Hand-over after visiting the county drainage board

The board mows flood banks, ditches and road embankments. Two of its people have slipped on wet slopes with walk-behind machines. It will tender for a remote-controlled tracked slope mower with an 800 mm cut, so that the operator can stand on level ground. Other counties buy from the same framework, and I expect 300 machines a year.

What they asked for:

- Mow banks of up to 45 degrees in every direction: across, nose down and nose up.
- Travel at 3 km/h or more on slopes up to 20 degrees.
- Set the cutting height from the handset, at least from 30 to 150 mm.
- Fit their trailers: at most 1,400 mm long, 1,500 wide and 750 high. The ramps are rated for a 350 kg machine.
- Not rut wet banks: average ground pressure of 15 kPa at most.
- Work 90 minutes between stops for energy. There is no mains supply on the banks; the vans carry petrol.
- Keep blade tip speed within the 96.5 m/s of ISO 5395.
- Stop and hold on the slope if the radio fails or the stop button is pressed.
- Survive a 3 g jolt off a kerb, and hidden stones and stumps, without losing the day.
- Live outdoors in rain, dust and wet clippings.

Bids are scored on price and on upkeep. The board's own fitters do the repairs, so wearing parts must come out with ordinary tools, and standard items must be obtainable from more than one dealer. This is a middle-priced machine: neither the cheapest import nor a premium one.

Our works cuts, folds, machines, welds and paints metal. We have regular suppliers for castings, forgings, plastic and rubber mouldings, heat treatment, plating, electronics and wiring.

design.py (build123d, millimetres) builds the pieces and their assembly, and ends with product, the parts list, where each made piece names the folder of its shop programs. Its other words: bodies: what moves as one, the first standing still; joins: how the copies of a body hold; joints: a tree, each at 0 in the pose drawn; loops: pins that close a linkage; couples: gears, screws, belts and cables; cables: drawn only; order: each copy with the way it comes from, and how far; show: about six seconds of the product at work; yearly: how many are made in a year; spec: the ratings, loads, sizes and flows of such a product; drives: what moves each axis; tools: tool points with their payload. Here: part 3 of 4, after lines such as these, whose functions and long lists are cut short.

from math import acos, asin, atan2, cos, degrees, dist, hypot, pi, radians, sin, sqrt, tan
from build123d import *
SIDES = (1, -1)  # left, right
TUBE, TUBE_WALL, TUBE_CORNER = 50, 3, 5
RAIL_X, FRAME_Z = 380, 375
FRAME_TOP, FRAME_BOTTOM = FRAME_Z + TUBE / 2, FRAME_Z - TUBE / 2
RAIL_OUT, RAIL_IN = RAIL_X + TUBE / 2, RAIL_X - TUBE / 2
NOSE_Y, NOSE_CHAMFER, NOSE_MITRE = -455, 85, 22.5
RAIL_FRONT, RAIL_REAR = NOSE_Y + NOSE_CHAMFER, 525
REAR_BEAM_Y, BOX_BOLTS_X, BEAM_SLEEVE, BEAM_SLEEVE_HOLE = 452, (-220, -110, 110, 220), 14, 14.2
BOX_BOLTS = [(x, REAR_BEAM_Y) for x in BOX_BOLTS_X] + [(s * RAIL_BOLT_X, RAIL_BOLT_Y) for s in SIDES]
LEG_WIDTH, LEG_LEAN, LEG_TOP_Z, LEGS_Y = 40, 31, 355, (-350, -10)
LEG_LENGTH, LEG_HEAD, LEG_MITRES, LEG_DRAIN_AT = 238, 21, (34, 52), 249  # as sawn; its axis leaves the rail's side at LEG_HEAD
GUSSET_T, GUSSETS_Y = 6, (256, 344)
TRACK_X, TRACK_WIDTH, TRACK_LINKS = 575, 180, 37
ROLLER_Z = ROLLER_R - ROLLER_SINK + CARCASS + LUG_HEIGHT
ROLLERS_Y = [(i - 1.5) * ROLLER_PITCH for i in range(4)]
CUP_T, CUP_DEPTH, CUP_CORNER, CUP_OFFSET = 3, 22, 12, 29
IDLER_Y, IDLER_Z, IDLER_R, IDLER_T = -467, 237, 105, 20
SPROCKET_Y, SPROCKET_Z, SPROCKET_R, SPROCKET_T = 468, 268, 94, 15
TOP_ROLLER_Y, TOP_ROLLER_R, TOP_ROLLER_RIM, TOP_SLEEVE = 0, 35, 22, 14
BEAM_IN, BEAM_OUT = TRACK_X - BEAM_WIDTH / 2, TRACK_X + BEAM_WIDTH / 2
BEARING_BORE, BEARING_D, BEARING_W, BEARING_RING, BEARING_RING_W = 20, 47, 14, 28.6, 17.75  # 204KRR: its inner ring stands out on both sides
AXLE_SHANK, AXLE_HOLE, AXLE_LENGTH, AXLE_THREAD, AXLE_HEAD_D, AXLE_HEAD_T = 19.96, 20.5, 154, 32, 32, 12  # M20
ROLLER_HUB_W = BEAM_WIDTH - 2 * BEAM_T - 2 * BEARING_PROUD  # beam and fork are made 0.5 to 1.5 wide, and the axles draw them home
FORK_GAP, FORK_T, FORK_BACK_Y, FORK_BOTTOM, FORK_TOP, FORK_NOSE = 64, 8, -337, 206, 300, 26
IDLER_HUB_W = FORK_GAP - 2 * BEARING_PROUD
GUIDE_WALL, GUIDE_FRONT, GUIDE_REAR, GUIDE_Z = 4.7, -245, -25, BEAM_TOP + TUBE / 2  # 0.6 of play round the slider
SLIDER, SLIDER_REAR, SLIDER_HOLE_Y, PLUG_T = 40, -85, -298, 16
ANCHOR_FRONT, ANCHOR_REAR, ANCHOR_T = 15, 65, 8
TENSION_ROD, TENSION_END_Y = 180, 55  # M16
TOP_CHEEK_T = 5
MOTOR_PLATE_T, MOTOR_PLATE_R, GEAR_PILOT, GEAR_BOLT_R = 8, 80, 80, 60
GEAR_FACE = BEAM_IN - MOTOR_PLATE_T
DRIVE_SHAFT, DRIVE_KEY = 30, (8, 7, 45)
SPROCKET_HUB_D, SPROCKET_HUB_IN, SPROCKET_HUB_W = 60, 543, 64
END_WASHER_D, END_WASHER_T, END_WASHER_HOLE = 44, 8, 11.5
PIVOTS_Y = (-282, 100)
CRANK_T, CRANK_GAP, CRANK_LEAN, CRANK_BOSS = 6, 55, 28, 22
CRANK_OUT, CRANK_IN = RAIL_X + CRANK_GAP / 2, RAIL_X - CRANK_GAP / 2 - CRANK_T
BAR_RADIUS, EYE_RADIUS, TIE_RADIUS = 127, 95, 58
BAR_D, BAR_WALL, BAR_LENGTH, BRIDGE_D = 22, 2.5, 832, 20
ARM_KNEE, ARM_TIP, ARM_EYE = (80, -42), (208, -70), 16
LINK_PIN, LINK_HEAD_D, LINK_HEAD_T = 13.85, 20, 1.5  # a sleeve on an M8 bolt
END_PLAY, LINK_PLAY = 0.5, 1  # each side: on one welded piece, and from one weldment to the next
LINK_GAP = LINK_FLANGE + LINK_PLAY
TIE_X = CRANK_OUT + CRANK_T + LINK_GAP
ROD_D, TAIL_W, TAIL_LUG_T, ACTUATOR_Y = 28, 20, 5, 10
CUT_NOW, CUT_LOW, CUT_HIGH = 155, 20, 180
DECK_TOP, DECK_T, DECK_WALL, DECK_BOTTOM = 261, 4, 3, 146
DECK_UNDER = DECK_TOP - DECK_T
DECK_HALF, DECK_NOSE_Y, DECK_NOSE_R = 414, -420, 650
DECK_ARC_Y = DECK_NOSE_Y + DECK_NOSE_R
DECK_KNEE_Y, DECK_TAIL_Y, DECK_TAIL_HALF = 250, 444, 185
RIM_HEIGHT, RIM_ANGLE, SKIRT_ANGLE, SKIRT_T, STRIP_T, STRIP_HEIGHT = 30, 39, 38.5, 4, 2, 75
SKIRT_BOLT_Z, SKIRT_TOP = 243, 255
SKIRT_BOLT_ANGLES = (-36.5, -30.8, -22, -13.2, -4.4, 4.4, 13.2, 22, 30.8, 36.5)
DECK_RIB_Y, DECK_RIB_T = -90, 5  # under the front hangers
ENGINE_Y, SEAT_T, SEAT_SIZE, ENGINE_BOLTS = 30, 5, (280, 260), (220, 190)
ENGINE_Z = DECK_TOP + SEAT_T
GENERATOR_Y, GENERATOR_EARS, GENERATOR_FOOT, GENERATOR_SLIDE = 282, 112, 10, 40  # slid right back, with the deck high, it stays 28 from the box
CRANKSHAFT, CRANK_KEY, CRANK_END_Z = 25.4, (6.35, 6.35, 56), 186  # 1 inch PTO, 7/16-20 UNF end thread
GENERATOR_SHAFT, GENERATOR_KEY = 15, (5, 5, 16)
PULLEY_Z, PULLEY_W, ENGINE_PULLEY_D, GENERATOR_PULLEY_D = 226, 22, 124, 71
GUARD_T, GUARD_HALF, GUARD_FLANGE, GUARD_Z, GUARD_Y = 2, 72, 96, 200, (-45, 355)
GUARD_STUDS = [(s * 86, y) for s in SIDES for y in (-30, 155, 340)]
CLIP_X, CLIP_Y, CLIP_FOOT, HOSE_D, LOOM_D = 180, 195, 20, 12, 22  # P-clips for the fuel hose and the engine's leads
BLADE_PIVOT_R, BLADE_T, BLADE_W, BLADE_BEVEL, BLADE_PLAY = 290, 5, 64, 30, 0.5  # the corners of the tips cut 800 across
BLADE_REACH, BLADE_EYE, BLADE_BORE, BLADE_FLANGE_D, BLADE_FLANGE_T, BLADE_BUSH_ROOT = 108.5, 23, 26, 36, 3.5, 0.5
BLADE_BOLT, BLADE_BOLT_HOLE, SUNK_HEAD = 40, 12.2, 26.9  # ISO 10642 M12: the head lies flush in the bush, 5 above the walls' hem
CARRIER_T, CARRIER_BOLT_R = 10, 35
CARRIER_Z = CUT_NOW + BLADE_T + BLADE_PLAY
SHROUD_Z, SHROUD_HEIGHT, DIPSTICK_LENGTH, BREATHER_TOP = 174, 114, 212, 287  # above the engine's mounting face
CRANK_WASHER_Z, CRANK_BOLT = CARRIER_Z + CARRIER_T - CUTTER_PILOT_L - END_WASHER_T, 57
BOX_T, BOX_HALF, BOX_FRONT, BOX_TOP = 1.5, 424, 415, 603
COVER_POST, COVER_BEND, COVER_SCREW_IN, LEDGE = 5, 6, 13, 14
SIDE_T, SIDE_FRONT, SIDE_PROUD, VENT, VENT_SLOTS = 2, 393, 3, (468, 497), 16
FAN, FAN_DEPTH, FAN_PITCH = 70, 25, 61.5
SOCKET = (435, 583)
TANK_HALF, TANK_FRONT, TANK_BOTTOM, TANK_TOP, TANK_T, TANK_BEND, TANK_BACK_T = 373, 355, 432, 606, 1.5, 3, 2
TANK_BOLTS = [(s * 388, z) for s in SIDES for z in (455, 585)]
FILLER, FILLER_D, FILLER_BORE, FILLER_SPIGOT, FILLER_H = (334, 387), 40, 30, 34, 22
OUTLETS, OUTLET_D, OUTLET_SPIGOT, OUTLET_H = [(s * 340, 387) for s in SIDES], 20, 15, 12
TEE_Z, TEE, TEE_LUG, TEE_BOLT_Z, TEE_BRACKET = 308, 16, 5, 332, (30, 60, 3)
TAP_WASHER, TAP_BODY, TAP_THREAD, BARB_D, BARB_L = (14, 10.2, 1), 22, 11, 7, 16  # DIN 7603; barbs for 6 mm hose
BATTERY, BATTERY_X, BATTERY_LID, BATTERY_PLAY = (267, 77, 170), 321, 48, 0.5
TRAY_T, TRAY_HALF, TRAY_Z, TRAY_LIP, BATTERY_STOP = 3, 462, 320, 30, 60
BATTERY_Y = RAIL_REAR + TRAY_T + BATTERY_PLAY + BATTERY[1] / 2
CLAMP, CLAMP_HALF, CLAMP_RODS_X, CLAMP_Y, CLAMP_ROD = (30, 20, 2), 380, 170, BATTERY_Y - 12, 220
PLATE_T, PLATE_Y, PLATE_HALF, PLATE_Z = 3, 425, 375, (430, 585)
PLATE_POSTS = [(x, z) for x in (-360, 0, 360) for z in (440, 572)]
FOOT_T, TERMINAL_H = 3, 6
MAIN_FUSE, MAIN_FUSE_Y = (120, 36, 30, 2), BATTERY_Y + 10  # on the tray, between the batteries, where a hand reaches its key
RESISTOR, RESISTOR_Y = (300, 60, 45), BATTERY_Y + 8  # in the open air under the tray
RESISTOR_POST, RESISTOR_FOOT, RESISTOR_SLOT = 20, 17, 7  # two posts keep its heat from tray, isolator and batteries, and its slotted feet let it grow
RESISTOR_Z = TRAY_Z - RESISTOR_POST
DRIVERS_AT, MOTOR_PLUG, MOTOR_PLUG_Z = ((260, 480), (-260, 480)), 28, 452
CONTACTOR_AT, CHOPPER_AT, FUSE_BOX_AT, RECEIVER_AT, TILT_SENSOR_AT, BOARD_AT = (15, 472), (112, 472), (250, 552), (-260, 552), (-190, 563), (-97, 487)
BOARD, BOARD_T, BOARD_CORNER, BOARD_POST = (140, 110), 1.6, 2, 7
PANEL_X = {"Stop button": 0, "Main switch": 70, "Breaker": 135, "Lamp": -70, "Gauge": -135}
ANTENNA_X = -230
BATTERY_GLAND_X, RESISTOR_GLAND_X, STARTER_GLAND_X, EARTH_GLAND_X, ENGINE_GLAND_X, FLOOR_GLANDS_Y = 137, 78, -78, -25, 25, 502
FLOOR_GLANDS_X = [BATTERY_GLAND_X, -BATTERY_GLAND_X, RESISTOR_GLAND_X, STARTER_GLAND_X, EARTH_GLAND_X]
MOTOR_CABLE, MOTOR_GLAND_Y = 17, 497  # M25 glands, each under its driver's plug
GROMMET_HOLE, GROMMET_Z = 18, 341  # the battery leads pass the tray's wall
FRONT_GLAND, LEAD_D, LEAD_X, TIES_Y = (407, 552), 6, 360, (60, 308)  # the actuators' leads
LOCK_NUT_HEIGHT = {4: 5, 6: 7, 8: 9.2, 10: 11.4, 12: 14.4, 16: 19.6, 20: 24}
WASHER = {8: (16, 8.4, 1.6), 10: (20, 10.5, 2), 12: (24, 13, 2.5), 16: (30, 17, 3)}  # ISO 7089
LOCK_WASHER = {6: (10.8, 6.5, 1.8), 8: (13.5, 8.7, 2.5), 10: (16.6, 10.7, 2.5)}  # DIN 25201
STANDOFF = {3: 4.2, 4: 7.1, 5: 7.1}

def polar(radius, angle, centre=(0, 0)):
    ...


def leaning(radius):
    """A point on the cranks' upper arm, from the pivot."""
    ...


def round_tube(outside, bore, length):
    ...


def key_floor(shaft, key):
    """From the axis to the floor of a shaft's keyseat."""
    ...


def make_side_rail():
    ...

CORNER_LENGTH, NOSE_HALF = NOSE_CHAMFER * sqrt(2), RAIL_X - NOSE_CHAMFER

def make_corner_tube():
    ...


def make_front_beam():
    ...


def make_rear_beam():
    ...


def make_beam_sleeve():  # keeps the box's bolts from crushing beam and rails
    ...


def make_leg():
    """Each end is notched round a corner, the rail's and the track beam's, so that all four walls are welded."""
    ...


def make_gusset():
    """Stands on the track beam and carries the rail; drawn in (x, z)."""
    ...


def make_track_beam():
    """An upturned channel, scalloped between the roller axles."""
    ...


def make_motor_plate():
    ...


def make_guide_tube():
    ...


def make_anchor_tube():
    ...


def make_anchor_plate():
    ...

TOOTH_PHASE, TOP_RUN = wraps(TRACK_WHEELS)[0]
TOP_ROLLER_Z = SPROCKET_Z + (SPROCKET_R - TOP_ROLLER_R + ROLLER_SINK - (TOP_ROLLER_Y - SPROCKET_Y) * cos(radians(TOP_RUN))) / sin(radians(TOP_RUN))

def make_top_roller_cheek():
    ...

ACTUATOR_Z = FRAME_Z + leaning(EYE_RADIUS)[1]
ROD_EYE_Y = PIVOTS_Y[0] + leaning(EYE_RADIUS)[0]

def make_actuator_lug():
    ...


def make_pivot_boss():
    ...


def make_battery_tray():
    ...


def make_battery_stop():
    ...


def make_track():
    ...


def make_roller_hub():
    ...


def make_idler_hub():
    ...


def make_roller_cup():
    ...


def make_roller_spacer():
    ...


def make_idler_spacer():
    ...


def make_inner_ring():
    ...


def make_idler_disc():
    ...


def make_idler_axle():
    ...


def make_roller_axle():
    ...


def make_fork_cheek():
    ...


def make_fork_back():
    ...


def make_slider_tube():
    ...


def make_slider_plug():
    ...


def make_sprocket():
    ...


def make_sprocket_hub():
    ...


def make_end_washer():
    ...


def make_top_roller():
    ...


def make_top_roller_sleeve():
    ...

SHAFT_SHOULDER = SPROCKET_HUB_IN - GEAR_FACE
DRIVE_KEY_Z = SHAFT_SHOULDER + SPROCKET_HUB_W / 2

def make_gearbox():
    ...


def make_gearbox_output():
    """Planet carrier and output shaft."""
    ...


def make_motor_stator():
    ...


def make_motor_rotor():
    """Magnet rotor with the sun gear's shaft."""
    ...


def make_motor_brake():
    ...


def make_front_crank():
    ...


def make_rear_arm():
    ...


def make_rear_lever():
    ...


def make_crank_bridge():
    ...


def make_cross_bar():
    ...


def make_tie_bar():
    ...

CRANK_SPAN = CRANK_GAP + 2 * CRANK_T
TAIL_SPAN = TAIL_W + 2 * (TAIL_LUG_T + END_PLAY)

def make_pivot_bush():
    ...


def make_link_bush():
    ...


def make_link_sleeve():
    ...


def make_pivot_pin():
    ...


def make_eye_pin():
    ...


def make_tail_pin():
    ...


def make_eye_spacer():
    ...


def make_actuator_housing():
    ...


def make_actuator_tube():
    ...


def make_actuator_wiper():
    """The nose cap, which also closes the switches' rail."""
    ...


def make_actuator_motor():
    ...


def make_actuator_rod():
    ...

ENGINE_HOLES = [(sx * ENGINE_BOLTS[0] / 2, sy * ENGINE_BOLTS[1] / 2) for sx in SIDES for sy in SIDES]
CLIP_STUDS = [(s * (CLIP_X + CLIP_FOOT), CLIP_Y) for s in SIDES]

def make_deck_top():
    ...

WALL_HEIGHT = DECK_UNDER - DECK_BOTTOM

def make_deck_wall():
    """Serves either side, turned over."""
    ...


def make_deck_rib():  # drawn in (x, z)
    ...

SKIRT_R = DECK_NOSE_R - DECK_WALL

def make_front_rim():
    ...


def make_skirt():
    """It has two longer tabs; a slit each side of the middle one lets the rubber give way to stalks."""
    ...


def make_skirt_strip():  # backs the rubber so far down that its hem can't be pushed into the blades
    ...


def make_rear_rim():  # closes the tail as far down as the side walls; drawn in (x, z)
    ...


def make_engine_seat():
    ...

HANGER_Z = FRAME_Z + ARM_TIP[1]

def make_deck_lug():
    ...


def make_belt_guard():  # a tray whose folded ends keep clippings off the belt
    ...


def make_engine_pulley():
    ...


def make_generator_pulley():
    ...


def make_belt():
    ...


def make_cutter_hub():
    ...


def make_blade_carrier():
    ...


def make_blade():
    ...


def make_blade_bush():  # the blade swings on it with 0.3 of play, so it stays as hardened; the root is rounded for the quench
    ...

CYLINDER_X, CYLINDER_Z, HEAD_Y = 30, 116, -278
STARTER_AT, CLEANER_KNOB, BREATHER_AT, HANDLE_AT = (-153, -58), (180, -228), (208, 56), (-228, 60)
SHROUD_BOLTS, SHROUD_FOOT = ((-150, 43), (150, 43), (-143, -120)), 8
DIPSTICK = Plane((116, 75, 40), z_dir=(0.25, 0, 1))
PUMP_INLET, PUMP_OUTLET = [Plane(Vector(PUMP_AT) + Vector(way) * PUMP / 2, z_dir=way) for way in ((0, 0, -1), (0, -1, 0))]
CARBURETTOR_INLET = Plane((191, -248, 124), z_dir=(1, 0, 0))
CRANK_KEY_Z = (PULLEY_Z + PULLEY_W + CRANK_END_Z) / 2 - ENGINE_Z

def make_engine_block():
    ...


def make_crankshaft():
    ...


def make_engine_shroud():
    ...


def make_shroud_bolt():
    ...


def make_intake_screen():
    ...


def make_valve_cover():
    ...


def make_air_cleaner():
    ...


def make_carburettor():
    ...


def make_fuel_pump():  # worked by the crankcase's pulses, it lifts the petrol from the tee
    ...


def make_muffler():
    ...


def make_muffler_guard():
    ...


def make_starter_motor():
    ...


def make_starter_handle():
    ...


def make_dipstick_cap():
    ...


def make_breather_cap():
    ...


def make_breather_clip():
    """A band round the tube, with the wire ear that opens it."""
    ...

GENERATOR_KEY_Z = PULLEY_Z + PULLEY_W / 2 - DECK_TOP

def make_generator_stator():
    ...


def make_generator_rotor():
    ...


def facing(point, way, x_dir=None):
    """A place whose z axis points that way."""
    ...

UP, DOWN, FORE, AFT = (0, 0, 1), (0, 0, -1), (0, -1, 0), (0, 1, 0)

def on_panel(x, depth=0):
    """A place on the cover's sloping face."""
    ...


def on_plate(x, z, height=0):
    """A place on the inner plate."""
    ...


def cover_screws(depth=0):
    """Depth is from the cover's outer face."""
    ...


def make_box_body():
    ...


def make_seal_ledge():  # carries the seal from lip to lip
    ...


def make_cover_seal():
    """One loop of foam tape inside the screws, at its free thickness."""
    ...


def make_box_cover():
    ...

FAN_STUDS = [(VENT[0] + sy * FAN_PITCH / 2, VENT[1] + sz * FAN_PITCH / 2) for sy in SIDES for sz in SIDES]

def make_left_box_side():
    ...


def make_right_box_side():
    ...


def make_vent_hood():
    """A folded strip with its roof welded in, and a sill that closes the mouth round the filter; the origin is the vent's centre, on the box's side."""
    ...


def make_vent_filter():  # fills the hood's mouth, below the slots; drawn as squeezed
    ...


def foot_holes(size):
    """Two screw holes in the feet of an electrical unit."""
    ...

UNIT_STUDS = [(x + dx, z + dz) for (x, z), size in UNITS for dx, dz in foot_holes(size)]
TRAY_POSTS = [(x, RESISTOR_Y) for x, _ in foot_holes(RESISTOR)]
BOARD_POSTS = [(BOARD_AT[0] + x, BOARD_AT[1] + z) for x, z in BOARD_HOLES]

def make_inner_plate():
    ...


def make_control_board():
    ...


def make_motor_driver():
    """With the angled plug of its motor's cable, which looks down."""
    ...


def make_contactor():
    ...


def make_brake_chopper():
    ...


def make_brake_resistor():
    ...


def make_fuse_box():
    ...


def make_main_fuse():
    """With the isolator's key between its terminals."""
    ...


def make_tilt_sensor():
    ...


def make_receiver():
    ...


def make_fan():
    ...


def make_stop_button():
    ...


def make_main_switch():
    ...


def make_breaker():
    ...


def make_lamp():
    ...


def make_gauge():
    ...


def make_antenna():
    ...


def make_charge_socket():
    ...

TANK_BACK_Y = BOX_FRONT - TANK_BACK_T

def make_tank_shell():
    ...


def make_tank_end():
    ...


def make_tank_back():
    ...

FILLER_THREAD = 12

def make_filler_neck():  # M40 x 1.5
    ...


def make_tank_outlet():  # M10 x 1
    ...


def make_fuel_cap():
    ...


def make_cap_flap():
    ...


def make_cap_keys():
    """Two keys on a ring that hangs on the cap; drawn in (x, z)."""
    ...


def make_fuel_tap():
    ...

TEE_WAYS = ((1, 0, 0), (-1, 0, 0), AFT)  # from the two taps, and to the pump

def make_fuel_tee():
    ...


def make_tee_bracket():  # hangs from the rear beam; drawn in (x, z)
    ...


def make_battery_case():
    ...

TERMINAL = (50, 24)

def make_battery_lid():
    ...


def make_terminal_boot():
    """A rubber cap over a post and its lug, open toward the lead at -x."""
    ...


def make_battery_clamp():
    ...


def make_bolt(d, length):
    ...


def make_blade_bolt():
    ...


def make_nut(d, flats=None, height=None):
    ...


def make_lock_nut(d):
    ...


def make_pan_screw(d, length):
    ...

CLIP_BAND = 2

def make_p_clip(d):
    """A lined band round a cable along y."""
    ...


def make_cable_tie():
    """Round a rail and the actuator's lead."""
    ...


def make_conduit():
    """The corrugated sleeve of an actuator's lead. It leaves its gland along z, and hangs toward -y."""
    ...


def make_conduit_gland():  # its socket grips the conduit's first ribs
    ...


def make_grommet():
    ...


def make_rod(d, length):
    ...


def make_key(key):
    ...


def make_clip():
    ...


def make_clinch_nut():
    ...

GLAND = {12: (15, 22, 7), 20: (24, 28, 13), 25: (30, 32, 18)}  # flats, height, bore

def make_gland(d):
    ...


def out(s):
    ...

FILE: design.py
def across(s, x, y, z, way=1):
    """On side s at that distance from the middle, its z axis outward (way 1) or inward (-1)."""
    return facing((s * x, y, z), out(s * way))


def upright(s, x, thickness, y=0, z=0):
    """A plate drawn in (y, z), whose inner face lies at that distance from the middle."""
    return facing((x if s > 0 else -x - thickness, y, z), (1, 0, 0))


def crosswise(y, thickness, s=1):
    """A plate drawn in (x, z), from y back; turned round for s = -1."""
    return facing((0, y + thickness, 0), FORE) if s > 0 else facing((0, y, 0), AFT, (-1, 0, 0))


def lengthwise(x, y, z):
    """A sawn tube that runs back from y."""
    return Location((x, y, z), 90)


def drive(s):
    """A gearmotor, on its flange face."""
    return across(s, GEAR_FACE, SPROCKET_Y, SPROCKET_Z)


def actuator(s):
    return facing((s * RAIL_X, ACTUATOR_Y, ACTUATOR_Z), FORE, out(s))


def seated(place, shaft, key, z):
    """A key in the seat of the shaft at that place."""
    return place * facing((key_floor(shaft, key), 0, z), (1, 0, 0), (0, 0, 1))


def round_nose(angle, radius, way=1):
    x, y = polar(radius, angle - 90, (0, DECK_ARC_Y))
    return facing((x, y, SKIRT_BOLT_Z), (*polar(way, angle - 90), 0), UP)


ROLLERS = [(s, y, ROLLER_Z, ROLLER_HUB_W) for s in SIDES for y in ROLLERS_Y]
IDLERS = [(s, IDLER_Y, IDLER_Z, IDLER_HUB_W) for s in SIDES]
BEARING_PLACES = [across(s, TRACK_X + e * (w / 2 - BEARING_W), y, z, e) for s, y, z, w in ROLLERS + IDLERS for e in SIDES]
ENGINE, GENERATOR = Pos(0, ENGINE_Y, ENGINE_Z), Pos(0, GENERATOR_Y, DECK_TOP)
CUTTER = Pos(0, ENGINE_Y, 0)
FILLER_TOP = Pos(*FILLER, TANK_TOP + FILLER_H)
TIE_Z = FRAME_Z + TIE_RADIUS
# Each link eye: side, the inner face of the bushed plate, y, z
HANGERS = [(s, x, y + ARM_TIP[0], HANGER_Z) for s in SIDES for x, y in ((CRANK_OUT, PIVOTS_Y[0]), (CRANK_IN, PIVOTS_Y[0]), (CRANK_IN, PIVOTS_Y[1]))]
TIE_EYES = [(s, TIE_X, y, TIE_Z) for s in SIDES for y in PIVOTS_Y]
BATTERY_TOP = TRAY_Z + BATTERY[2]
HEAD_FACE = CRANK_OUT + CRANK_T
LINK_EYES = HANGERS + TIE_EYES
EYE_PINS = [across(s, HEAD_FACE, ROD_EYE_Y, ACTUATOR_Z) for s in SIDES]
TAIL_PINS = [across(s, RAIL_X + TAIL_SPAN / 2, ACTUATOR_Y, ACTUATOR_Z) for s in SIDES]
BLADES = [CUTTER * Rot(0, 0, a) * Pos(BLADE_PIVOT_R, 0, 0) for a in (0, 180)]
BATTERIES = [Location((s * BATTERY_X, BATTERY_Y, TRAY_Z)) for s in SIDES]
BIG_GLANDS = [facing((x, FLOOR_GLANDS_Y, FRAME_TOP), DOWN) for x in FLOOR_GLANDS_X]
GROMMETS = [facing((s * BATTERY_GLAND_X, RAIL_REAR, GROMMET_Z), AFT) for s in SIDES]
MOTOR_GLANDS = [facing((x, MOTOR_GLAND_Y, FRAME_TOP), DOWN) for x, _ in DRIVERS_AT]
FUSE_PLACE, RESISTOR_PLACE = Pos(0, MAIN_FUSE_Y, TRAY_Z), facing((0, RESISTOR_Y, RESISTOR_Z), DOWN)
UNIT_FEET = [on_plate(x, z) for x, z in UNIT_STUDS] + [FUSE_PLACE * Pos(*at) for at in foot_holes(MAIN_FUSE)]
TAPS = [facing((*at, TANK_BOTTOM - OUTLET_H - TAP_WASHER[2]), DOWN) for at in OUTLETS]
TEE_BACK_Y = REAR_BEAM_Y - TUBE / 2 - TEE_BRACKET[2]
TEE_PLACE, TEE_BOLT = Pos(0, TEE_BACK_Y - TEE / 2, TEE_Z), facing((0, TEE_BACK_Y - TEE_LUG, TEE_BOLT_Z), FORE)
BARBS = [*[tap * Pos(0, 0, TAP_BODY) for tap in TAPS], *[TEE_PLACE * facing((0, 0, 0), way) * Pos(0, 0, TEE / 2) for way in TEE_WAYS],
         *[ENGINE * Location(barb) for barb in (PUMP_INLET, PUMP_OUTLET, CARBURETTOR_INLET)]]
GEAR_BOLTS = [drive(s) * Pos(*polar(GEAR_BOLT_R, a), MOTOR_PLATE_T) for s in SIDES for a in range(45, 360, 90)]
SPROCKET_BOLTS = [drive(s) * Pos(0, 0, SHAFT_SHOULDER + SPROCKET_HUB_W + END_WASHER_T) for s in SIDES]
CARRIER_BOLTS = [CUTTER * facing((*polar(CARRIER_BOLT_R, a), CARRIER_Z), DOWN) for a in range(45, 360, 90)]
ENGINE_SCREWS = [CUTTER * facing((x, y, DECK_UNDER), DOWN) for x, y in ENGINE_HOLES]
TANK_SCREWS = [facing((x, TANK_BACK_Y, z), FORE) for x, z in TANK_BOLTS]
SMALL_GLANDS = [facing((s * FRONT_GLAND[0], BOX_FRONT, FRONT_GLAND[1]), FORE) for s in SIDES] + [facing((ENGINE_GLAND_X, FLOOR_GLANDS_Y, FRAME_TOP), DOWN)]
SOCKET_PLACE = across(1, BOX_HALF + SIDE_T, *SOCKET)
HOODS = [across(s, BOX_HALF + SIDE_T, *VENT) * Rot(0, 0, 90 - 90 * s) for s in SIDES]
OVER = Rot(180, 0, 0)


def behind(place, thickness):
    """The far side of the sheet under that place, for a nut."""
    return place * Pos(0, 0, -thickness) * OVER


def locked(place, d):
    """A bolt's place on its lock washer."""
    return place * Pos(0, 0, LOCK_WASHER[d][2])


if __name__ == "__main__":
    side_rail, corner_tube, leg, gusset, track_beam, motor_plate = make_side_rail(), make_corner_tube(), make_leg(), make_gusset(), make_track_beam(), make_motor_plate()
    guide_tube, anchor_tube, anchor_plate, top_cheek = make_guide_tube(), make_anchor_tube(), make_anchor_plate(), make_top_roller_cheek()
    actuator_lug, pivot_boss, pivot_bush, link_bush, pivot_pin = make_actuator_lug(), make_pivot_boss(), make_pivot_bush(), make_link_bush(), make_pivot_pin()
    track, roller_hub, roller_cup, roller_spacer, roller_axle = make_track(), make_roller_hub(), make_roller_cup(), make_roller_spacer(), make_roller_axle()
    inner_ring, outer_ring = make_inner_ring(), round_tube(BEARING_D, BEARING_RING + 0.6, BEARING_W)
    idler_hub, idler_disc, idler_spacer, idler_axle = make_idler_hub(), make_idler_disc(), make_idler_spacer(), make_idler_axle()
    fork_cheek, fork_back, slider_tube, slider_plug = make_fork_cheek(), make_fork_back(), make_slider_tube(), make_slider_plug()
    top_roller, top_sleeve, sprocket, sprocket_hub, end_washer = make_top_roller(), make_top_roller_sleeve(), make_sprocket(), make_sprocket_hub(), make_end_washer()
    gearbox, gearbox_output, motor_stator, motor_rotor, motor_brake = make_gearbox(), make_gearbox_output(), make_motor_stator(), make_motor_rotor(), make_motor_brake()
    front_crank, rear_arm, rear_lever, crank_bridge, tie_bar = make_front_crank(), make_rear_arm(), make_rear_lever(), make_crank_bridge(), make_tie_bar()
    eye_pin, tail_pin, eye_spacer, clip, link_sleeve = make_eye_pin(), make_tail_pin(), make_eye_spacer(), make_clip(), make_link_sleeve()
    housing, tube, wiper, motor, rod = make_actuator_housing(), make_actuator_tube(), make_actuator_wiper(), make_actuator_motor(), make_actuator_rod()
    deck_wall, deck_lug, blade, blade_bush, blade_bolt = make_deck_wall(), make_deck_lug(), make_blade(), make_blade_bush(), make_blade_bolt()
    tank_end, tank_outlet, tap_washer, fuel_tap = make_tank_end(), make_tank_outlet(), round_tube(*TAP_WASHER), make_fuel_tap()
    battery_case, battery_lid, battery_stop, driver, drive_key = make_battery_case(), make_battery_lid(), make_battery_stop(), make_motor_driver(), make_key(DRIVE_KEY)
    bolt = {size: make_bolt(*size) for size in ((6, 10), (6, 20), (8, 20), (8, 25), (8, 30), (8, 65), (10, 25), (10, 30), (10, 80))}
    screw = {size: make_pan_screw(*size) for size in ((3, 6), (4, 8), (5, 8))}
    tension_nut, lock_nut = make_nut(16), {d: make_lock_nut(d) for d in LOCK_NUT_HEIGHT}
    washer, lock_washer = {d: round_tube(*WASHER[d]) for d in WASHER}, {d: round_tube(*LOCK_WASHER[d]) for d in LOCK_WASHER}
    ring_nut = {12: make_nut(12, 15, 5), 20: make_nut(20, 24, 5), 22: make_nut(22, 26, 5), 25: make_nut(25, 30, 5)}
    clinch_nut, conduit_gland, gland = make_clinch_nut(), make_conduit_gland(), {d: make_gland(d) for d in GLAND}
    standoff, resistor_post = {d: round_tube(STANDOFF[d], d, 10) for d in (3, 5)}, round_tube(STANDOFF[4], 4, RESISTOR_POST)
    beam_sleeve, shroud_bolt, seal_ledge, cover_post = make_beam_sleeve(), make_shroud_bolt(), make_seal_ledge(), round_tube(STANDOFF[5], 5, COVER_POST)
    tension_rod, clamp_rod = make_rod(16, TENSION_ROD), make_rod(8, CLAMP_ROD)
    fan_stud, unit_stud, deck_stud = round_tube(4, 0, 35), round_tube(4, 0, 12), round_tube(6, 0, 16)
    cable_tie, conduit, grommet, boot, hose_clip = make_cable_tie(), make_conduit(), make_grommet(), make_terminal_boot(), round_tube(HOSE_D + 1.6, HOSE_D, 8)
    vent_hood, vent_filter = make_vent_hood(), make_vent_filter()

    assembly = Compound(children=[
        lengthwise(RAIL_X, RAIL_FRONT, FRAME_Z) * side_rail,  # Side rail-1
        lengthwise(-RAIL_X, RAIL_FRONT, FRAME_Z) * OVER * side_rail,  # Side rail-2
        Location((NOSE_HALF, NOSE_Y, FRAME_Z), 45) * corner_tube,  # Corner tube-1
        Location((-RAIL_X, RAIL_FRONT, FRAME_Z), -45) * corner_tube,  # Corner tube-2
        Location((-NOSE_HALF, NOSE_Y, FRAME_Z)) * make_front_beam(),  # Front beam-1
        Location((-RAIL_IN, REAR_BEAM_Y, FRAME_Z)) * make_rear_beam(),  # Rear beam-1
        *[Location((*at, FRAME_BOTTOM)) * beam_sleeve for at in BOX_BOLTS],  # Beam sleeve
        *[facing((s * RAIL_OUT, y, LEG_TOP_Z), (0, -s, 0), (s * sin(radians(LEG_LEAN)), 0, -cos(radians(LEG_LEAN)))) * Pos(-LEG_HEAD, 0, 0) * OVER * leg for s in SIDES for y in LEGS_Y],  # Leg
        *[crosswise(y, GUSSET_T, s) * gusset for s in SIDES for y in GUSSETS_Y],  # Gusset
        *[Location((s * TRACK_X, 0, 0)) * track_beam for s in SIDES],  # Track beam
        *[upright(s, GEAR_FACE, MOTOR_PLATE_T, SPROCKET_Y, SPROCKET_Z) * motor_plate for s in SIDES],  # Motor plate
        *[lengthwise(s * TRACK_X, GUIDE_FRONT, GUIDE_Z) * guide_tube for s in SIDES],  # Guide tube
        *[lengthwise(s * TRACK_X, ANCHOR_FRONT, GUIDE_Z) * anchor_tube for s in SIDES],  # Anchor tube
        *[facing((s * TRACK_X, ANCHOR_FRONT, GUIDE_Z), FORE) * anchor_plate for s in SIDES],  # Anchor plate
        *[upright(s, TRACK_X + x, TOP_CHEEK_T, TOP_ROLLER_Y, TOP_ROLLER_Z) * top_cheek for s in SIDES for x in (TUBE / 2, -TUBE / 2 - TOP_CHEEK_T)],  # Top roller cheek

        *[upright(s, RAIL_X + x, TAIL_LUG_T, ACTUATOR_Y, ACTUATOR_Z) * actuator_lug for s in SIDES for x in (TAIL_SPAN / 2 - TAIL_LUG_T, -TAIL_SPAN / 2)],  # Actuator lug
        *[across(s, RAIL_IN, y, FRAME_Z) * pivot_boss for s in SIDES for y in PIVOTS_Y],  # Pivot boss
        *[across(s, RAIL_X + e * TUBE / 2, y, FRAME_Z, e) * pivot_bush for s in SIDES for y in PIVOTS_Y for e in SIDES],  # Pivot bush
        Location() * make_battery_tray(),  # Battery tray-1
        *[across(s, BATTERY_X + e * (BATTERY[0] / 2 + BATTERY_PLAY), BATTERY_Y, TRAY_Z, e) * Rot(0, 0, 90 - 90 * s * e) * battery_stop for s in SIDES for e in SIDES],  # Battery stop

        *[Location((s * TRACK_X, 0, 0)) * track for s in SIDES],  # Track
        *[across(s, TRACK_X, y, z) * roller_hub for s, y, z, _ in ROLLERS],  # Roller hub
        *[across(s, TRACK_X + e * CUP_OFFSET, y, z, e) * roller_cup for s, y, z, _ in ROLLERS for e in SIDES],  # Roller cup
        *[across(s, TRACK_X, y, z) * roller_spacer for s, y, z, _ in ROLLERS],  # Roller spacer
        *[place * inner_ring for place in BEARING_PLACES],  # Bearing inner ring
        *[place * outer_ring for place in BEARING_PLACES],  # Bearing outer ring
        *[across(s, BEAM_IN, y, z, -1) * roller_axle for s, y, z, _ in ROLLERS],  # Roller axle
        *[across(s, BEAM_OUT, y, z) * lock_nut[20] for s, y, z, _ in ROLLERS],  # Axle nut
        *[across(s, TRACK_X, y, z) * idler_hub for s, y, z, _ in IDLERS],  # Idler hub
        *[across(s, TRACK_X - IDLER_T / 2, y, z) * idler_disc for s, y, z, _ in IDLERS],  # Idler disc
        *[across(s, TRACK_X, y, z) * idler_spacer for s, y, z, _ in IDLERS],  # Idler spacer
        *[facing((s * TRACK_X - FORK_GAP / 2 - FORK_T, y, z), out(-1)) * idler_axle for s, y, z, _ in IDLERS],  # Idler axle
        *[facing((s * TRACK_X + FORK_GAP / 2 + FORK_T, y, z), out(1)) * washer[16] for s, y, z, _ in IDLERS],  # Idler washer
        *[facing((s * TRACK_X + FORK_GAP / 2 + FORK_T + WASHER[16][2], y, z), out(1)) * lock_nut[16] for s, y, z, _ in IDLERS],  # Idler nut
        *[upright(s, TRACK_X + x, FORK_T, IDLER_Y, IDLER_Z) * fork_cheek for s in SIDES for x in (FORK_GAP / 2, -FORK_GAP / 2 - FORK_T)],  # Fork cheek
        *[facing((s * TRACK_X, FORK_BACK_Y, FORK_BOTTOM), FORE) * fork_back for s in SIDES],  # Fork back
        *[lengthwise(s * TRACK_X, FORK_BACK_Y, GUIDE_Z) * slider_tube for s in SIDES],  # Slider tube
        *[facing((s * TRACK_X, SLIDER_REAR, GUIDE_Z), AFT) * slider_plug for s in SIDES],  # Slider plug
        *[facing((s * TRACK_X, TENSION_END_Y, GUIDE_Z), AFT) * tension_rod for s in SIDES],  # Tension screw
        *[facing((s * TRACK_X, y, GUIDE_Z), way) * tension_nut for s in SIDES for y, way in ((SLIDER_REAR + PLUG_T, AFT), (ANCHOR_FRONT - ANCHOR_T, FORE), (ANCHOR_FRONT, AFT))],  # Tension nut
        *[across(s, TRACK_X, TOP_ROLLER_Y, TOP_ROLLER_Z) * top_roller for s in SIDES],  # Top roller
        *[across(s, TRACK_X - TUBE / 2, TOP_ROLLER_Y, TOP_ROLLER_Z) * top_sleeve for s in SIDES],  # Top roller sleeve
        *[across(s, TRACK_X + e * (TUBE / 2 + TOP_CHEEK_T), TOP_ROLLER_Y, TOP_ROLLER_Z, e) * washer[10] for s in SIDES for e in SIDES],  # Top roller washer
        *[across(s, TRACK_X + TUBE / 2 + TOP_CHEEK_T + WASHER[10][2], TOP_ROLLER_Y, TOP_ROLLER_Z) * bolt[10, 80] for s in SIDES],  # Top roller bolt
        *[across(s, TRACK_X - TUBE / 2 - TOP_CHEEK_T - WASHER[10][2], TOP_ROLLER_Y, TOP_ROLLER_Z, -1) * lock_nut[10] for s in SIDES],  # Top roller nut

        *[drive(s) * gearbox for s in SIDES],  # Gearbox
        *[drive(s) * gearbox_output for s in SIDES],  # Gearbox output
        *[drive(s) * motor_stator for s in SIDES],  # Motor stator
        *[drive(s) * motor_rotor for s in SIDES],  # Motor rotor
        *[drive(s) * motor_brake for s in SIDES],  # Motor brake
        *[locked(place, 10) * bolt[10, 25] for place in GEAR_BOLTS],  # Gearbox bolt
        *[seated(drive(s), DRIVE_SHAFT, DRIVE_KEY, DRIVE_KEY_Z) * drive_key for s in SIDES],  # Sprocket key
        *[drive(s) * Pos(0, 0, SHAFT_SHOULDER) * sprocket_hub for s in SIDES],  # Sprocket hub
        *[upright(s, TRACK_X - SPROCKET_T / 2, SPROCKET_T, SPROCKET_Y, SPROCKET_Z) * Rot(0, 0, TOOTH_PHASE) * sprocket for s in SIDES],  # Sprocket
        *[drive(s) * Pos(0, 0, SHAFT_SHOULDER + SPROCKET_HUB_W) * end_washer for s in SIDES],  # End washer
        *[place * lock_washer[10] for place in SPROCKET_BOLTS + GEAR_BOLTS + CARRIER_BOLTS],  # Lock washer
        *[locked(place, 10) * bolt[10, 25] for place in SPROCKET_BOLTS],  # Sprocket bolt

        facing((-BAR_LENGTH / 2, PIVOTS_Y[0] + leaning(BAR_RADIUS)[0], FRAME_Z + leaning(BAR_RADIUS)[1]), out(1)) * make_cross_bar(),  # Cross bar-1
        *[upright(s, x, CRANK_T, PIVOTS_Y[0], FRAME_Z) * front_crank for s in SIDES for x in (CRANK_OUT, CRANK_IN)],  # Front crank
        *[upright(s, CRANK_IN, CRANK_T, PIVOTS_Y[1], FRAME_Z) * rear_arm for s in SIDES],  # Rear arm
        *[upright(s, CRANK_OUT, CRANK_T, PIVOTS_Y[1], FRAME_Z) * rear_lever for s in SIDES],  # Rear lever
        *[across(s, CRANK_IN + CRANK_T, PIVOTS_Y[1] + leaning(TIE_RADIUS)[0], FRAME_Z + leaning(TIE_RADIUS)[1]) * crank_bridge for s in SIDES],  # Crank bridge
        *[across(s, HEAD_FACE, y, FRAME_Z) * pivot_pin for s in SIDES for y in PIVOTS_Y],  # Pivot pin
        *[across(s, CRANK_IN, y, FRAME_Z, -1) * washer[12] for s in SIDES for y in PIVOTS_Y],  # Pivot washer
        *[across(s, CRANK_IN - WASHER[12][2], y, FRAME_Z, -1) * lock_nut[12] for s in SIDES for y in PIVOTS_Y],  # Pivot nut
        *[upright(s, TIE_X, CRANK_T, PIVOTS_Y[0], TIE_Z) * tie_bar for s in SIDES],  # Tie bar
        *[across(s, x, y, z, -1) * link_bush for s, x, y, z in LINK_EYES],  # Link bush
        *[across(s, x + CRANK_T + LINK_PLAY, y, z) * link_sleeve for s, x, y, z in LINK_EYES],  # Link sleeve
        *[across(s, x + CRANK_T + LINK_PLAY + LINK_HEAD_T, y, z) * bolt[8, 30] for s, x, y, z in LINK_EYES],  # Link bolt
        *[across(s, x - LINK_GAP - CRANK_T, y, z, -1) * lock_nut[8] for s, x, y, z in LINK_EYES],  # Link nut
        *[actuator(s) * housing for s in SIDES],  # Actuator housing
        *[actuator(s) * tube for s in SIDES],  # Actuator tube
        *[actuator(s) * wiper for s in SIDES],  # Actuator wiper
        *[actuator(s) * motor for s in SIDES],  # Actuator motor
        *[actuator(s) * rod for s in SIDES],  # Actuator rod
        *[place * eye_pin for place in EYE_PINS],  # Eye pin
        *[place * tail_pin for place in TAIL_PINS],  # Tail pin
        *[behind(place, grip + END_PLAY + 0.02) * clip for places, grip in ((EYE_PINS, CRANK_SPAN), (TAIL_PINS, TAIL_SPAN)) for place in places],  # Pin clip
        *[across(s, RAIL_X + e * CRANK_GAP / 2, ROD_EYE_Y, ACTUATOR_Z, -e) * eye_spacer for s in SIDES for e in SIDES],  # Eye spacer
        *[crosswise(y, 4.8, s) * cable_tie for s in SIDES for y in TIES_Y],  # Cable tie
        *[place * conduit for place in SMALL_GLANDS[:2]],  # Conduit

        Location((0, 0, DECK_UNDER)) * make_deck_top(),  # Deck top-1
        *[Location((0, 0, DECK_UNDER - WALL_HEIGHT / 2), (0, a, 0)) * deck_wall for a in (0, 180)],  # Deck wall
        Location((0, DECK_ARC_Y, 0)) * make_front_rim(),  # Front rim-1
        crosswise(DECK_TAIL_Y - DECK_WALL, DECK_WALL) * make_rear_rim(),  # Rear rim-1
        crosswise(DECK_RIB_Y, DECK_RIB_T) * make_deck_rib(),  # Deck rib-1
        Location((0, ENGINE_Y, DECK_TOP)) * make_engine_seat(),  # Engine seat-1
        *[upright(s, x - LINK_GAP - CRANK_T, CRANK_T, y, z) * deck_lug for s, x, y, z in HANGERS],  # Deck lug
        Location((0, DECK_ARC_Y, 0)) * make_skirt(),  # Skirt-1
        Location((0, DECK_ARC_Y, 0)) * make_skirt_strip(),  # Skirt strip-1
        *[round_nose(a, DECK_NOSE_R) * bolt[8, 20] for a in SKIRT_BOLT_ANGLES],  # Skirt bolt
        *[round_nose(a, SKIRT_R - SKIRT_T - STRIP_T - 0.03, -1) * lock_nut[8] for a in SKIRT_BOLT_ANGLES],  # Skirt nut
        Location() * make_belt_guard(),  # Belt guard-1
        Location((*CLIP_STUDS[0], DECK_TOP)) * make_p_clip(HOSE_D),  # Hose holder-1
        Location((*CLIP_STUDS[1], DECK_TOP), 180) * make_p_clip(LOOM_D),  # Loom holder-1
        *[facing((*at, z), way) * deck_stud for places, z, way in ((GUARD_STUDS, DECK_TOP, DOWN), (CLIP_STUDS, DECK_UNDER, UP)) for at in places],  # Deck stud
        *[facing((*at, z), way) * lock_nut[6] for places, z, way in ((GUARD_STUDS, DECK_UNDER - GUARD_T, DOWN), (CLIP_STUDS, DECK_TOP + CLIP_BAND, UP)) for at in places],  # Deck nut

        ENGINE * make_engine_block(),  # Engine block-1
        ENGINE * make_crankshaft(),  # Crankshaft-1
        ENGINE * make_engine_shroud(),  # Engine shroud-1
        ENGINE * Pos(0, 0, SHROUD_Z + SHROUD_HEIGHT) * make_intake_screen(),  # Intake screen-1
        ENGINE * Pos(CYLINDER_X + 3, HEAD_Y, CYLINDER_Z) * make_valve_cover(),  # Valve cover-1
        *[ENGINE * Pos(*at, SHROUD_Z + SHROUD_FOOT) * shroud_bolt for at in SHROUD_BOLTS],  # Shroud bolt
        ENGINE * make_air_cleaner(),  # Air cleaner-1
        ENGINE * make_carburettor(),  # Carburettor-1
        ENGINE * make_fuel_pump(),  # Fuel pump-1
        ENGINE * make_muffler(),  # Muffler-1
        ENGINE * make_muffler_guard(),  # Muffler guard-1
        ENGINE * make_starter_motor(),  # Starter motor-1
        ENGINE * make_starter_handle(),  # Starter handle-1
        ENGINE * Location(DIPSTICK.offset(DIPSTICK_LENGTH)) * make_dipstick_cap(),  # Dipstick cap-1
        ENGINE * Pos(*BREATHER_AT, BREATHER_TOP) * make_breather_cap(),  # Breather cap-1
        ENGINE * Pos(*BREATHER_AT, BREATHER_TOP) * make_breather_clip(),  # Breather clip-1
        *[place * lock_washer[8] for place in ENGINE_SCREWS],  # Engine washer
        *[locked(place, 8) * bolt[8, 25] for place in ENGINE_SCREWS],  # Engine bolt
        seated(ENGINE, CRANKSHAFT, CRANK_KEY, CRANK_KEY_Z) * make_key(CRANK_KEY),  # Crank key-1
        CUTTER * Pos(0, 0, PULLEY_Z) * make_engine_pulley(),  # Engine pulley-1
        CUTTER * Pos(0, 0, CARRIER_Z + CARRIER_T) * make_cutter_hub(),  # Cutter hub-1
        CUTTER * Pos(0, 0, CRANK_WASHER_Z) * end_washer,  # End washer-3
        CUTTER * facing((0, 0, CRANK_WASHER_Z), DOWN) * make_bolt(11.11, CRANK_BOLT),  # Crank bolt-1
        CUTTER * Pos(0, 0, CARRIER_Z) * make_blade_carrier(),  # Blade carrier-1
        *[locked(place, 10) * bolt[10, 25] for place in CARRIER_BOLTS],  # Carrier bolt
        *[place * Pos(0, 0, CUT_NOW) * blade for place in BLADES],  # Blade
        *[place * Pos(0, 0, CUT_NOW - BLADE_PLAY) * OVER * blade_bush for place in BLADES],  # Blade bush
        *[place * Pos(0, 0, CUT_NOW - BLADE_PLAY - BLADE_FLANGE_T) * OVER * blade_bolt for place in BLADES],  # Blade bolt
        *[place * Pos(0, 0, CARRIER_Z + CARRIER_T) * lock_nut[12] for place in BLADES],  # Blade nut
        GENERATOR * make_generator_stator(),  # Generator stator-1
        GENERATOR * make_generator_rotor(),  # Generator rotor-1
        *[GENERATOR * Pos(s * GENERATOR_EARS, 0, GENERATOR_FOOT) * bolt[10, 30] for s in SIDES],  # Generator bolt
        *[behind(GENERATOR * Pos(s * GENERATOR_EARS, 0, 0), DECK_T) * washer[10] for s in SIDES],  # Generator washer
        *[behind(GENERATOR * Pos(s * GENERATOR_EARS, 0, 0), DECK_T + WASHER[10][2]) * lock_nut[10] for s in SIDES],  # Generator nut
        seated(GENERATOR, GENERATOR_SHAFT, GENERATOR_KEY, GENERATOR_KEY_Z) * make_key(GENERATOR_KEY),  # Generator key-1
        Location((0, GENERATOR_Y, PULLEY_Z)) * make_generator_pulley(),  # Generator pulley-1
        facing((0, GENERATOR_Y, PULLEY_Z), DOWN) * washer[12],  # Pulley washer-1
        facing((0, GENERATOR_Y, PULLEY_Z - WASHER[12][2]), DOWN) * lock_nut[12],  # Pulley nut-1
        Location((0, 0, PULLEY_Z + PULLEY_W / 2)) * make_belt(),  # Belt-1

        Location() * make_box_body(),  # Box body-1
        upright(1, BOX_HALF, SIDE_T) * make_left_box_side(),  # Left box side-1
        upright(-1, BOX_HALF, SIDE_T) * make_right_box_side(),  # Right box side-1
        *[place * vent_hood for place in HOODS],  # Vent hood
        *[place * vent_filter for place in HOODS],  # Vent filter
        *[Location((s * (BOX_HALF - LEDGE / 2), 0, 0)) * seal_ledge for s in SIDES],  # Seal ledge
        Location() * make_cover_seal(),  # Cover seal-1
        Location() * make_box_cover(),  # Box cover-1
        *[place * cover_post for place in cover_screws(BOX_T + COVER_POST)],  # Cover post
        *[place * screw[5, 8] for place in cover_screws()],  # Cover screw
        *[Location((*at, FRAME_TOP + BOX_T)) * washer[8] for at in BOX_BOLTS],  # Box washer
        *[Location((*at, FRAME_TOP + BOX_T + WASHER[8][2])) * bolt[8, 65] for at in BOX_BOLTS],  # Box bolt
        *[facing((*at, FRAME_BOTTOM), DOWN) * lock_nut[8] for at in BOX_BOLTS],  # Box nut
        *[facing((x, BOX_FRONT, z), AFT) * standoff[5] for x, z in PLATE_POSTS],  # Plate post
        crosswise(PLATE_Y, PLATE_T) * make_inner_plate(),  # Inner plate-1
        *[on_plate(x, z) * screw[5, 8] for x, z in PLATE_POSTS],  # Plate screw
        *[on_plate(*at) * driver for at in DRIVERS_AT],  # Motor driver
        on_plate(*CONTACTOR_AT) * make_contactor(),  # Contactor-1
        on_plate(*CHOPPER_AT) * make_brake_chopper(),  # Brake chopper-1
        on_plate(*FUSE_BOX_AT) * make_fuse_box(),  # Fuse box-1
        on_plate(*RECEIVER_AT) * make_receiver(),  # Receiver-1
        on_plate(*TILT_SENSOR_AT) * make_tilt_sensor(),  # Tilt sensor-1
        FUSE_PLACE * make_main_fuse(),  # Main fuse-1
        RESISTOR_PLACE * make_brake_resistor(),  # Brake resistor-1
        *[facing((*at, TRAY_Z), DOWN) * resistor_post for at in TRAY_POSTS],  # Resistor post
        *[facing((*at, RESISTOR_Z - FOOT_T), DOWN) * screw[4, 8] for at in TRAY_POSTS],  # Resistor screw
        *[place * Pos(0, 0, -PLATE_T) * unit_stud for place in UNIT_FEET],  # Unit stud
        *[place * Pos(0, 0, FOOT_T) * lock_nut[4] for place in UNIT_FEET],  # Unit nut
        *[on_plate(x, z, -PLATE_T) * standoff[3] for x, z in BOARD_POSTS],  # Board post
        on_plate(*BOARD_AT, BOARD_POST) * make_control_board(),  # Control board-1
        *[on_plate(x, z, BOARD_POST + BOARD_T) * screw[3, 6] for x, z in BOARD_POSTS],  # Board screw
        across(1, BOX_HALF, *VENT, -1) * make_fan(),  # Fan-1
        *[across(1, BOX_HALF + SIDE_T, y, z, -1) * fan_stud for y, z in FAN_STUDS],  # Fan stud
        *[across(1, BOX_HALF - FAN_DEPTH, y, z, -1) * lock_nut[4] for y, z in FAN_STUDS],  # Fan nut
        on_panel(PANEL_X["Stop button"]) * make_stop_button(),  # Stop button-1
        on_panel(PANEL_X["Main switch"]) * make_main_switch(),  # Main switch-1
        on_panel(PANEL_X["Breaker"]) * make_breaker(),  # Breaker-1
        on_panel(PANEL_X["Lamp"]) * make_lamp(),  # Lamp-1
        on_panel(PANEL_X["Gauge"]) * make_gauge(),  # Gauge-1
        *[behind(on_panel(x), BOX_T) * ring_nut[22] for x in PANEL_X.values()],  # Panel nut
        on_panel(ANTENNA_X) * make_antenna(),  # Antenna-1
        SOCKET_PLACE * make_charge_socket(),  # Charge socket-1
        *[place * gland[25] for place in MOTOR_GLANDS],  # Motor gland
        *[behind(place, BOX_T) * ring_nut[25] for place in MOTOR_GLANDS],  # Motor gland nut
        *[place * gland[20] for place in BIG_GLANDS],  # Big gland
        *[behind(place, BOX_T) * ring_nut[20] for place in BIG_GLANDS],  # Big gland nut
        *[place * conduit_gland for place in SMALL_GLANDS[:2]],  # Conduit gland
        SMALL_GLANDS[2] * gland[12],  # Small gland-1
        *[behind(place, BOX_T) * ring_nut[12] for place in [*SMALL_GLANDS, on_panel(ANTENNA_X)]],  # Small gland nut
        behind(SOCKET_PLACE, SIDE_T) * ring_nut[12],  # Small gland nut-5

        Location() * make_tank_shell(),  # Tank shell-1
        *[upright(s, TANK_HALF, TANK_T) * tank_end for s in SIDES],  # Tank end
        crosswise(TANK_BACK_Y, TANK_BACK_T) * make_tank_back(),  # Tank back-1
        Location((*FILLER, TANK_TOP)) * make_filler_neck(),  # Filler neck-1
        *[facing((*at, TANK_BOTTOM), DOWN) * tank_outlet for at in OUTLETS],  # Tank outlet
        *[place * OVER * tap_washer for place in TAPS],  # Tap washer
        *[place * fuel_tap for place in TAPS],  # Fuel tap
        crosswise(TEE_BACK_Y, TEE_BRACKET[2]) * make_tee_bracket(),  # Tee bracket-1
        TEE_PLACE * make_fuel_tee(),  # Fuel tee-1
        TEE_BOLT * bolt[6, 20],  # Tee bolt-1
        behind(TEE_BOLT, TEE_LUG + TEE_BRACKET[2]) * lock_nut[6],  # Tee nut-1
        *[place * Pos(0, 0, 4) * hose_clip for place in BARBS],  # Hose clip
        FILLER_TOP * make_fuel_cap(),  # Fuel cap-1
        FILLER_TOP * make_cap_flap(),  # Cap flap-1
        FILLER_TOP * facing((0, -33, -12), FORE) * make_cap_keys(),  # Cap keys-1
        *[facing((x, BOX_FRONT + BOX_T, z), AFT) * clinch_nut for x, z in TANK_BOLTS],  # Tank nut
        *[place * lock_washer[6] for place in TANK_SCREWS],  # Tank washer
        *[locked(place, 6) * bolt[6, 10] for place in TANK_SCREWS],  # Tank bolt
        *[place * battery_case for place in BATTERIES],  # Battery
        *[place * battery_lid for place in BATTERIES],  # Battery lid
        *[Location((s * (BATTERY_X + e * TERMINAL[0]), BATTERY_Y + TERMINAL[1], BATTERY_TOP), 90 - 90 * s) * boot for s in SIDES for e in SIDES],  # Terminal boot
        *[place * grommet for place in GROMMETS],  # Grommet
        Location((-CLAMP_HALF, CLAMP_Y, BATTERY_TOP + CLAMP[1] / 2)) * make_battery_clamp(),  # Battery clamp-1
        *[Location((s * CLAMP_RODS_X, CLAMP_Y, BATTERY_TOP + CLAMP[1] + 14)) * clamp_rod for s in SIDES],  # Clamp rod
        *[facing((s * CLAMP_RODS_X, CLAMP_Y, z), way) * lock_nut[8] for z, way in ((TRAY_Z - TRAY_T, DOWN), (BATTERY_TOP + CLAMP[1], UP)) for s in SIDES],  # Clamp nut
    ])


# ======================================================================== Product

def share(name, k=1, count=1):
    """The names of the k-th run of count copies: share("Fork cheek", 2, 2) are the right fork's."""
    return [f"{name}-{(k - 1) * count + i + 1}" for i in range(count)]


def one(name, k=1):
    return f"{name}-{k}"


def every(name, count):
    return share(name, 1, count)


def made(name, material, finish, **more):
    return {name: {"folder": name.lower().replace(" ", "_"), "material": material, "finish": finish, **more}}


def bought(name, what, finish=None, material=None, grams=None, **more):
    facts = {"bought": what, "finish": finish, "material": material, "grams": grams, **more}
    return {name: {key: value for key, value in facts.items() if value}}


def thread(male, d, pitch, z0, z1, at=(0, 0)):
    return {"male": male, "d": d, "pitch": pitch, "from": [*at, z0], "to": [*at, z1]}


def put(copies, way=None, travel=80):
    step = {"put": [copies] if isinstance(copies, str) else list(copies)}
    return step | {"from": list(way), "travel": travel} if way else step


def lead_in(copies, *path):
    """A step whose way has several straight moves, listed from its place outward."""
    return put(copies) | {"path": [list(move) for move in path]}


def group(name, *steps):
    return {"group": name, "steps": list(steps)}


def direction(place, sign=1):
    return [sign * v for v in place.z_axis.direction]


BLACK, ZINC, PLASTIC, SILVER = "black paint", "zinc steel", "black plastic", "aluminium"
S235, S355, DC01, C45, FREE = "mild steel S235", "structural steel S355", "steel DC01", "steel C45", "free-cutting steel 11SMnPb30"
GEARMOTOR = "brushless motor 24 V 1.5 kW 3000 rpm with planetary gearbox 35:1, Hall sensors, winding thermistor and 12 N m spring brake"
ACTUATOR = "linear actuator 24 V 5 A 3000 N, 8 mm/s, 100 stroke, self-locking to 6000 N, with adjustable limit switches"
PETROL_ENGINE = "petrol motor 452 cc 9 kW, one cylinder, vertical shaft, with 24 V starter, automatic choke and pulse pump"
ALTERNATOR = "permanent-magnet generator 28 V DC 2.5 kW with built-in rectifier, regulator and fan"
WHEEL_BEARING = "sealed ball bearing 204KRR C3 with extended inner ring, 20 x 47 x 14 / 17.75"
LEAD_BATTERY = "sealed lead battery 12 V 32 Ah"
LOCKING_CAP = "locking fuel cap M40 x 1.5 with gasket, keys and a two-way vent, whose float valve passes air and vapour but no petrol"
PANEL_THREAD = [thread(True, 22, 1, 0, -16)]

PIECES = {}
for material, finish, names in (
    (S235, BLACK, "Side rail, Corner tube, Front beam, Rear beam, Leg, Gusset, Track beam, Guide tube, Anchor tube, Anchor plate, Top roller cheek, Actuator lug, "
                  "Battery tray, Battery stop, Fork cheek, Fork back, Slider tube, Slider plug, Cross bar, Crank bridge, Deck top, Deck wall, Front rim, Rear rim, Deck rib, Engine seat, "
                  "Filler neck, Tank outlet, Tee bracket, Battery clamp, Beam sleeve"),
    (S355, BLACK, "Motor plate, Pivot boss, Idler hub, Idler disc, Sprocket hub, Front crank, Tie bar, Deck lug, Blade carrier"),
    ("structural steel S700MC", BLACK, "Rear arm, Rear lever"),
    (DC01, BLACK, "Belt guard, Box body, Left box side, Right box side, Vent hood, Seal ledge, Box cover, Tank shell, Tank end, Tank back"),
    (S355, ZINC, "Roller hub, Roller cup, Roller spacer, Idler spacer"),
    (DC01, ZINC, "Skirt strip"),
    (C45, BLACK, "Idler axle"),
    (C45, ZINC, "Roller axle, Pivot pin, Link sleeve, Engine pulley, Generator pulley, Cutter hub"),
    ("case-hardening steel 16MnCr5", ZINC, "Blade bush"),
    ("alloy steel 42CrMo4", ZINC, "Eye pin, Tail pin, End washer"),
    (FREE, ZINC, "Top roller sleeve, Eye spacer"),
    ("phosphor bronze", "bronze", "Pivot bush, Link bush"),
    ("rubber NBR", "#112016 rubber", "Skirt"),
    ("wear steel 450 HB", BLACK, "Sprocket"),
    ("wear steel 450 HB", "blackened steel", "Blade"),
    ("aluminium 5052-H32", SILVER, "Inner plate"),
    ("FR4", "green plastic", "Control board"),
):
    for name in names.split(", "):
        PIECES |= made(name, material, finish)
PIECES["Filler neck"]["threads"] = [thread(True, FILLER_D, 1.5, FILLER_H, FILLER_H - FILLER_THREAD)]
PIECES["Roller axle"]["threads"] = [thread(True, 20, 2.5, -AXLE_LENGTH, AXLE_THREAD - AXLE_LENGTH)]

for standard, names in {
    "ISO7040 M20": "Axle nut", "ISO7040 M16": "Idler nut", "ISO10511 M12": "Blade nut, Pulley nut", "ISO10511 M12x1.5": "Pivot nut", "ISO7040 M10": "Top roller nut, Generator nut",
    "ISO7040 M8": "Link nut, Skirt nut, Box nut, Clamp nut", "ISO7040 M6": "Deck nut, Tee nut", "ISO10511 M4": "Fan nut, Unit nut", "ISO4032 M16": "Tension nut", "CLINCH M6": "Tank nut",
    "ISO7089 M16": "Idler washer", "ISO7089 M12": "Pivot washer, Pulley washer", "ISO7089 M10": "Top roller washer, Generator washer", "ISO7089 M8": "Box washer", "DIN6799 8": "Pin clip",
    f"ISO10642 M12x{BLADE_BOLT}": "Blade bolt", "ISO4017 M10x80": "Top roller bolt", "ISO4017 M10x30": "Generator bolt", "ISO4017 M10x25": "Gearbox bolt, Sprocket bolt, Carrier bolt",
    "ISO4017 M8x65": "Box bolt", "ISO4017 M8x30": "Link bolt", "ISO4017 M8x25": "Engine bolt", "ISO4017 M8x20": "Skirt bolt", "ISO4017 M6x20": "Tee bolt", "ISO4017 M6x10": "Tank bolt",
    "ISO7045 M5x8": "Cover screw, Plate screw", "ISO7045 M3x6": "Board screw", f"ROD M16x{TENSION_ROD}": "Tension screw", f"ROD M8x{CLAMP_ROD}": "Clamp rod",
    f"STANDOFF M5x{COVER_POST}": "Cover post", "STANDOFF M5x10": "Plate post", "STANDOFF M3x10": "Board post", "STUD M6x16": "Deck stud", "STUD M4x35": "Fan stud", "STUD M4x12": "Unit stud",
    f"STANDOFF M4x{RESISTOR_POST}": "Resistor post", "ISO7045 M4x8": "Resistor screw",
}.items():
    for name in names.split(", "):
        PIECES |= bought(name, standard)
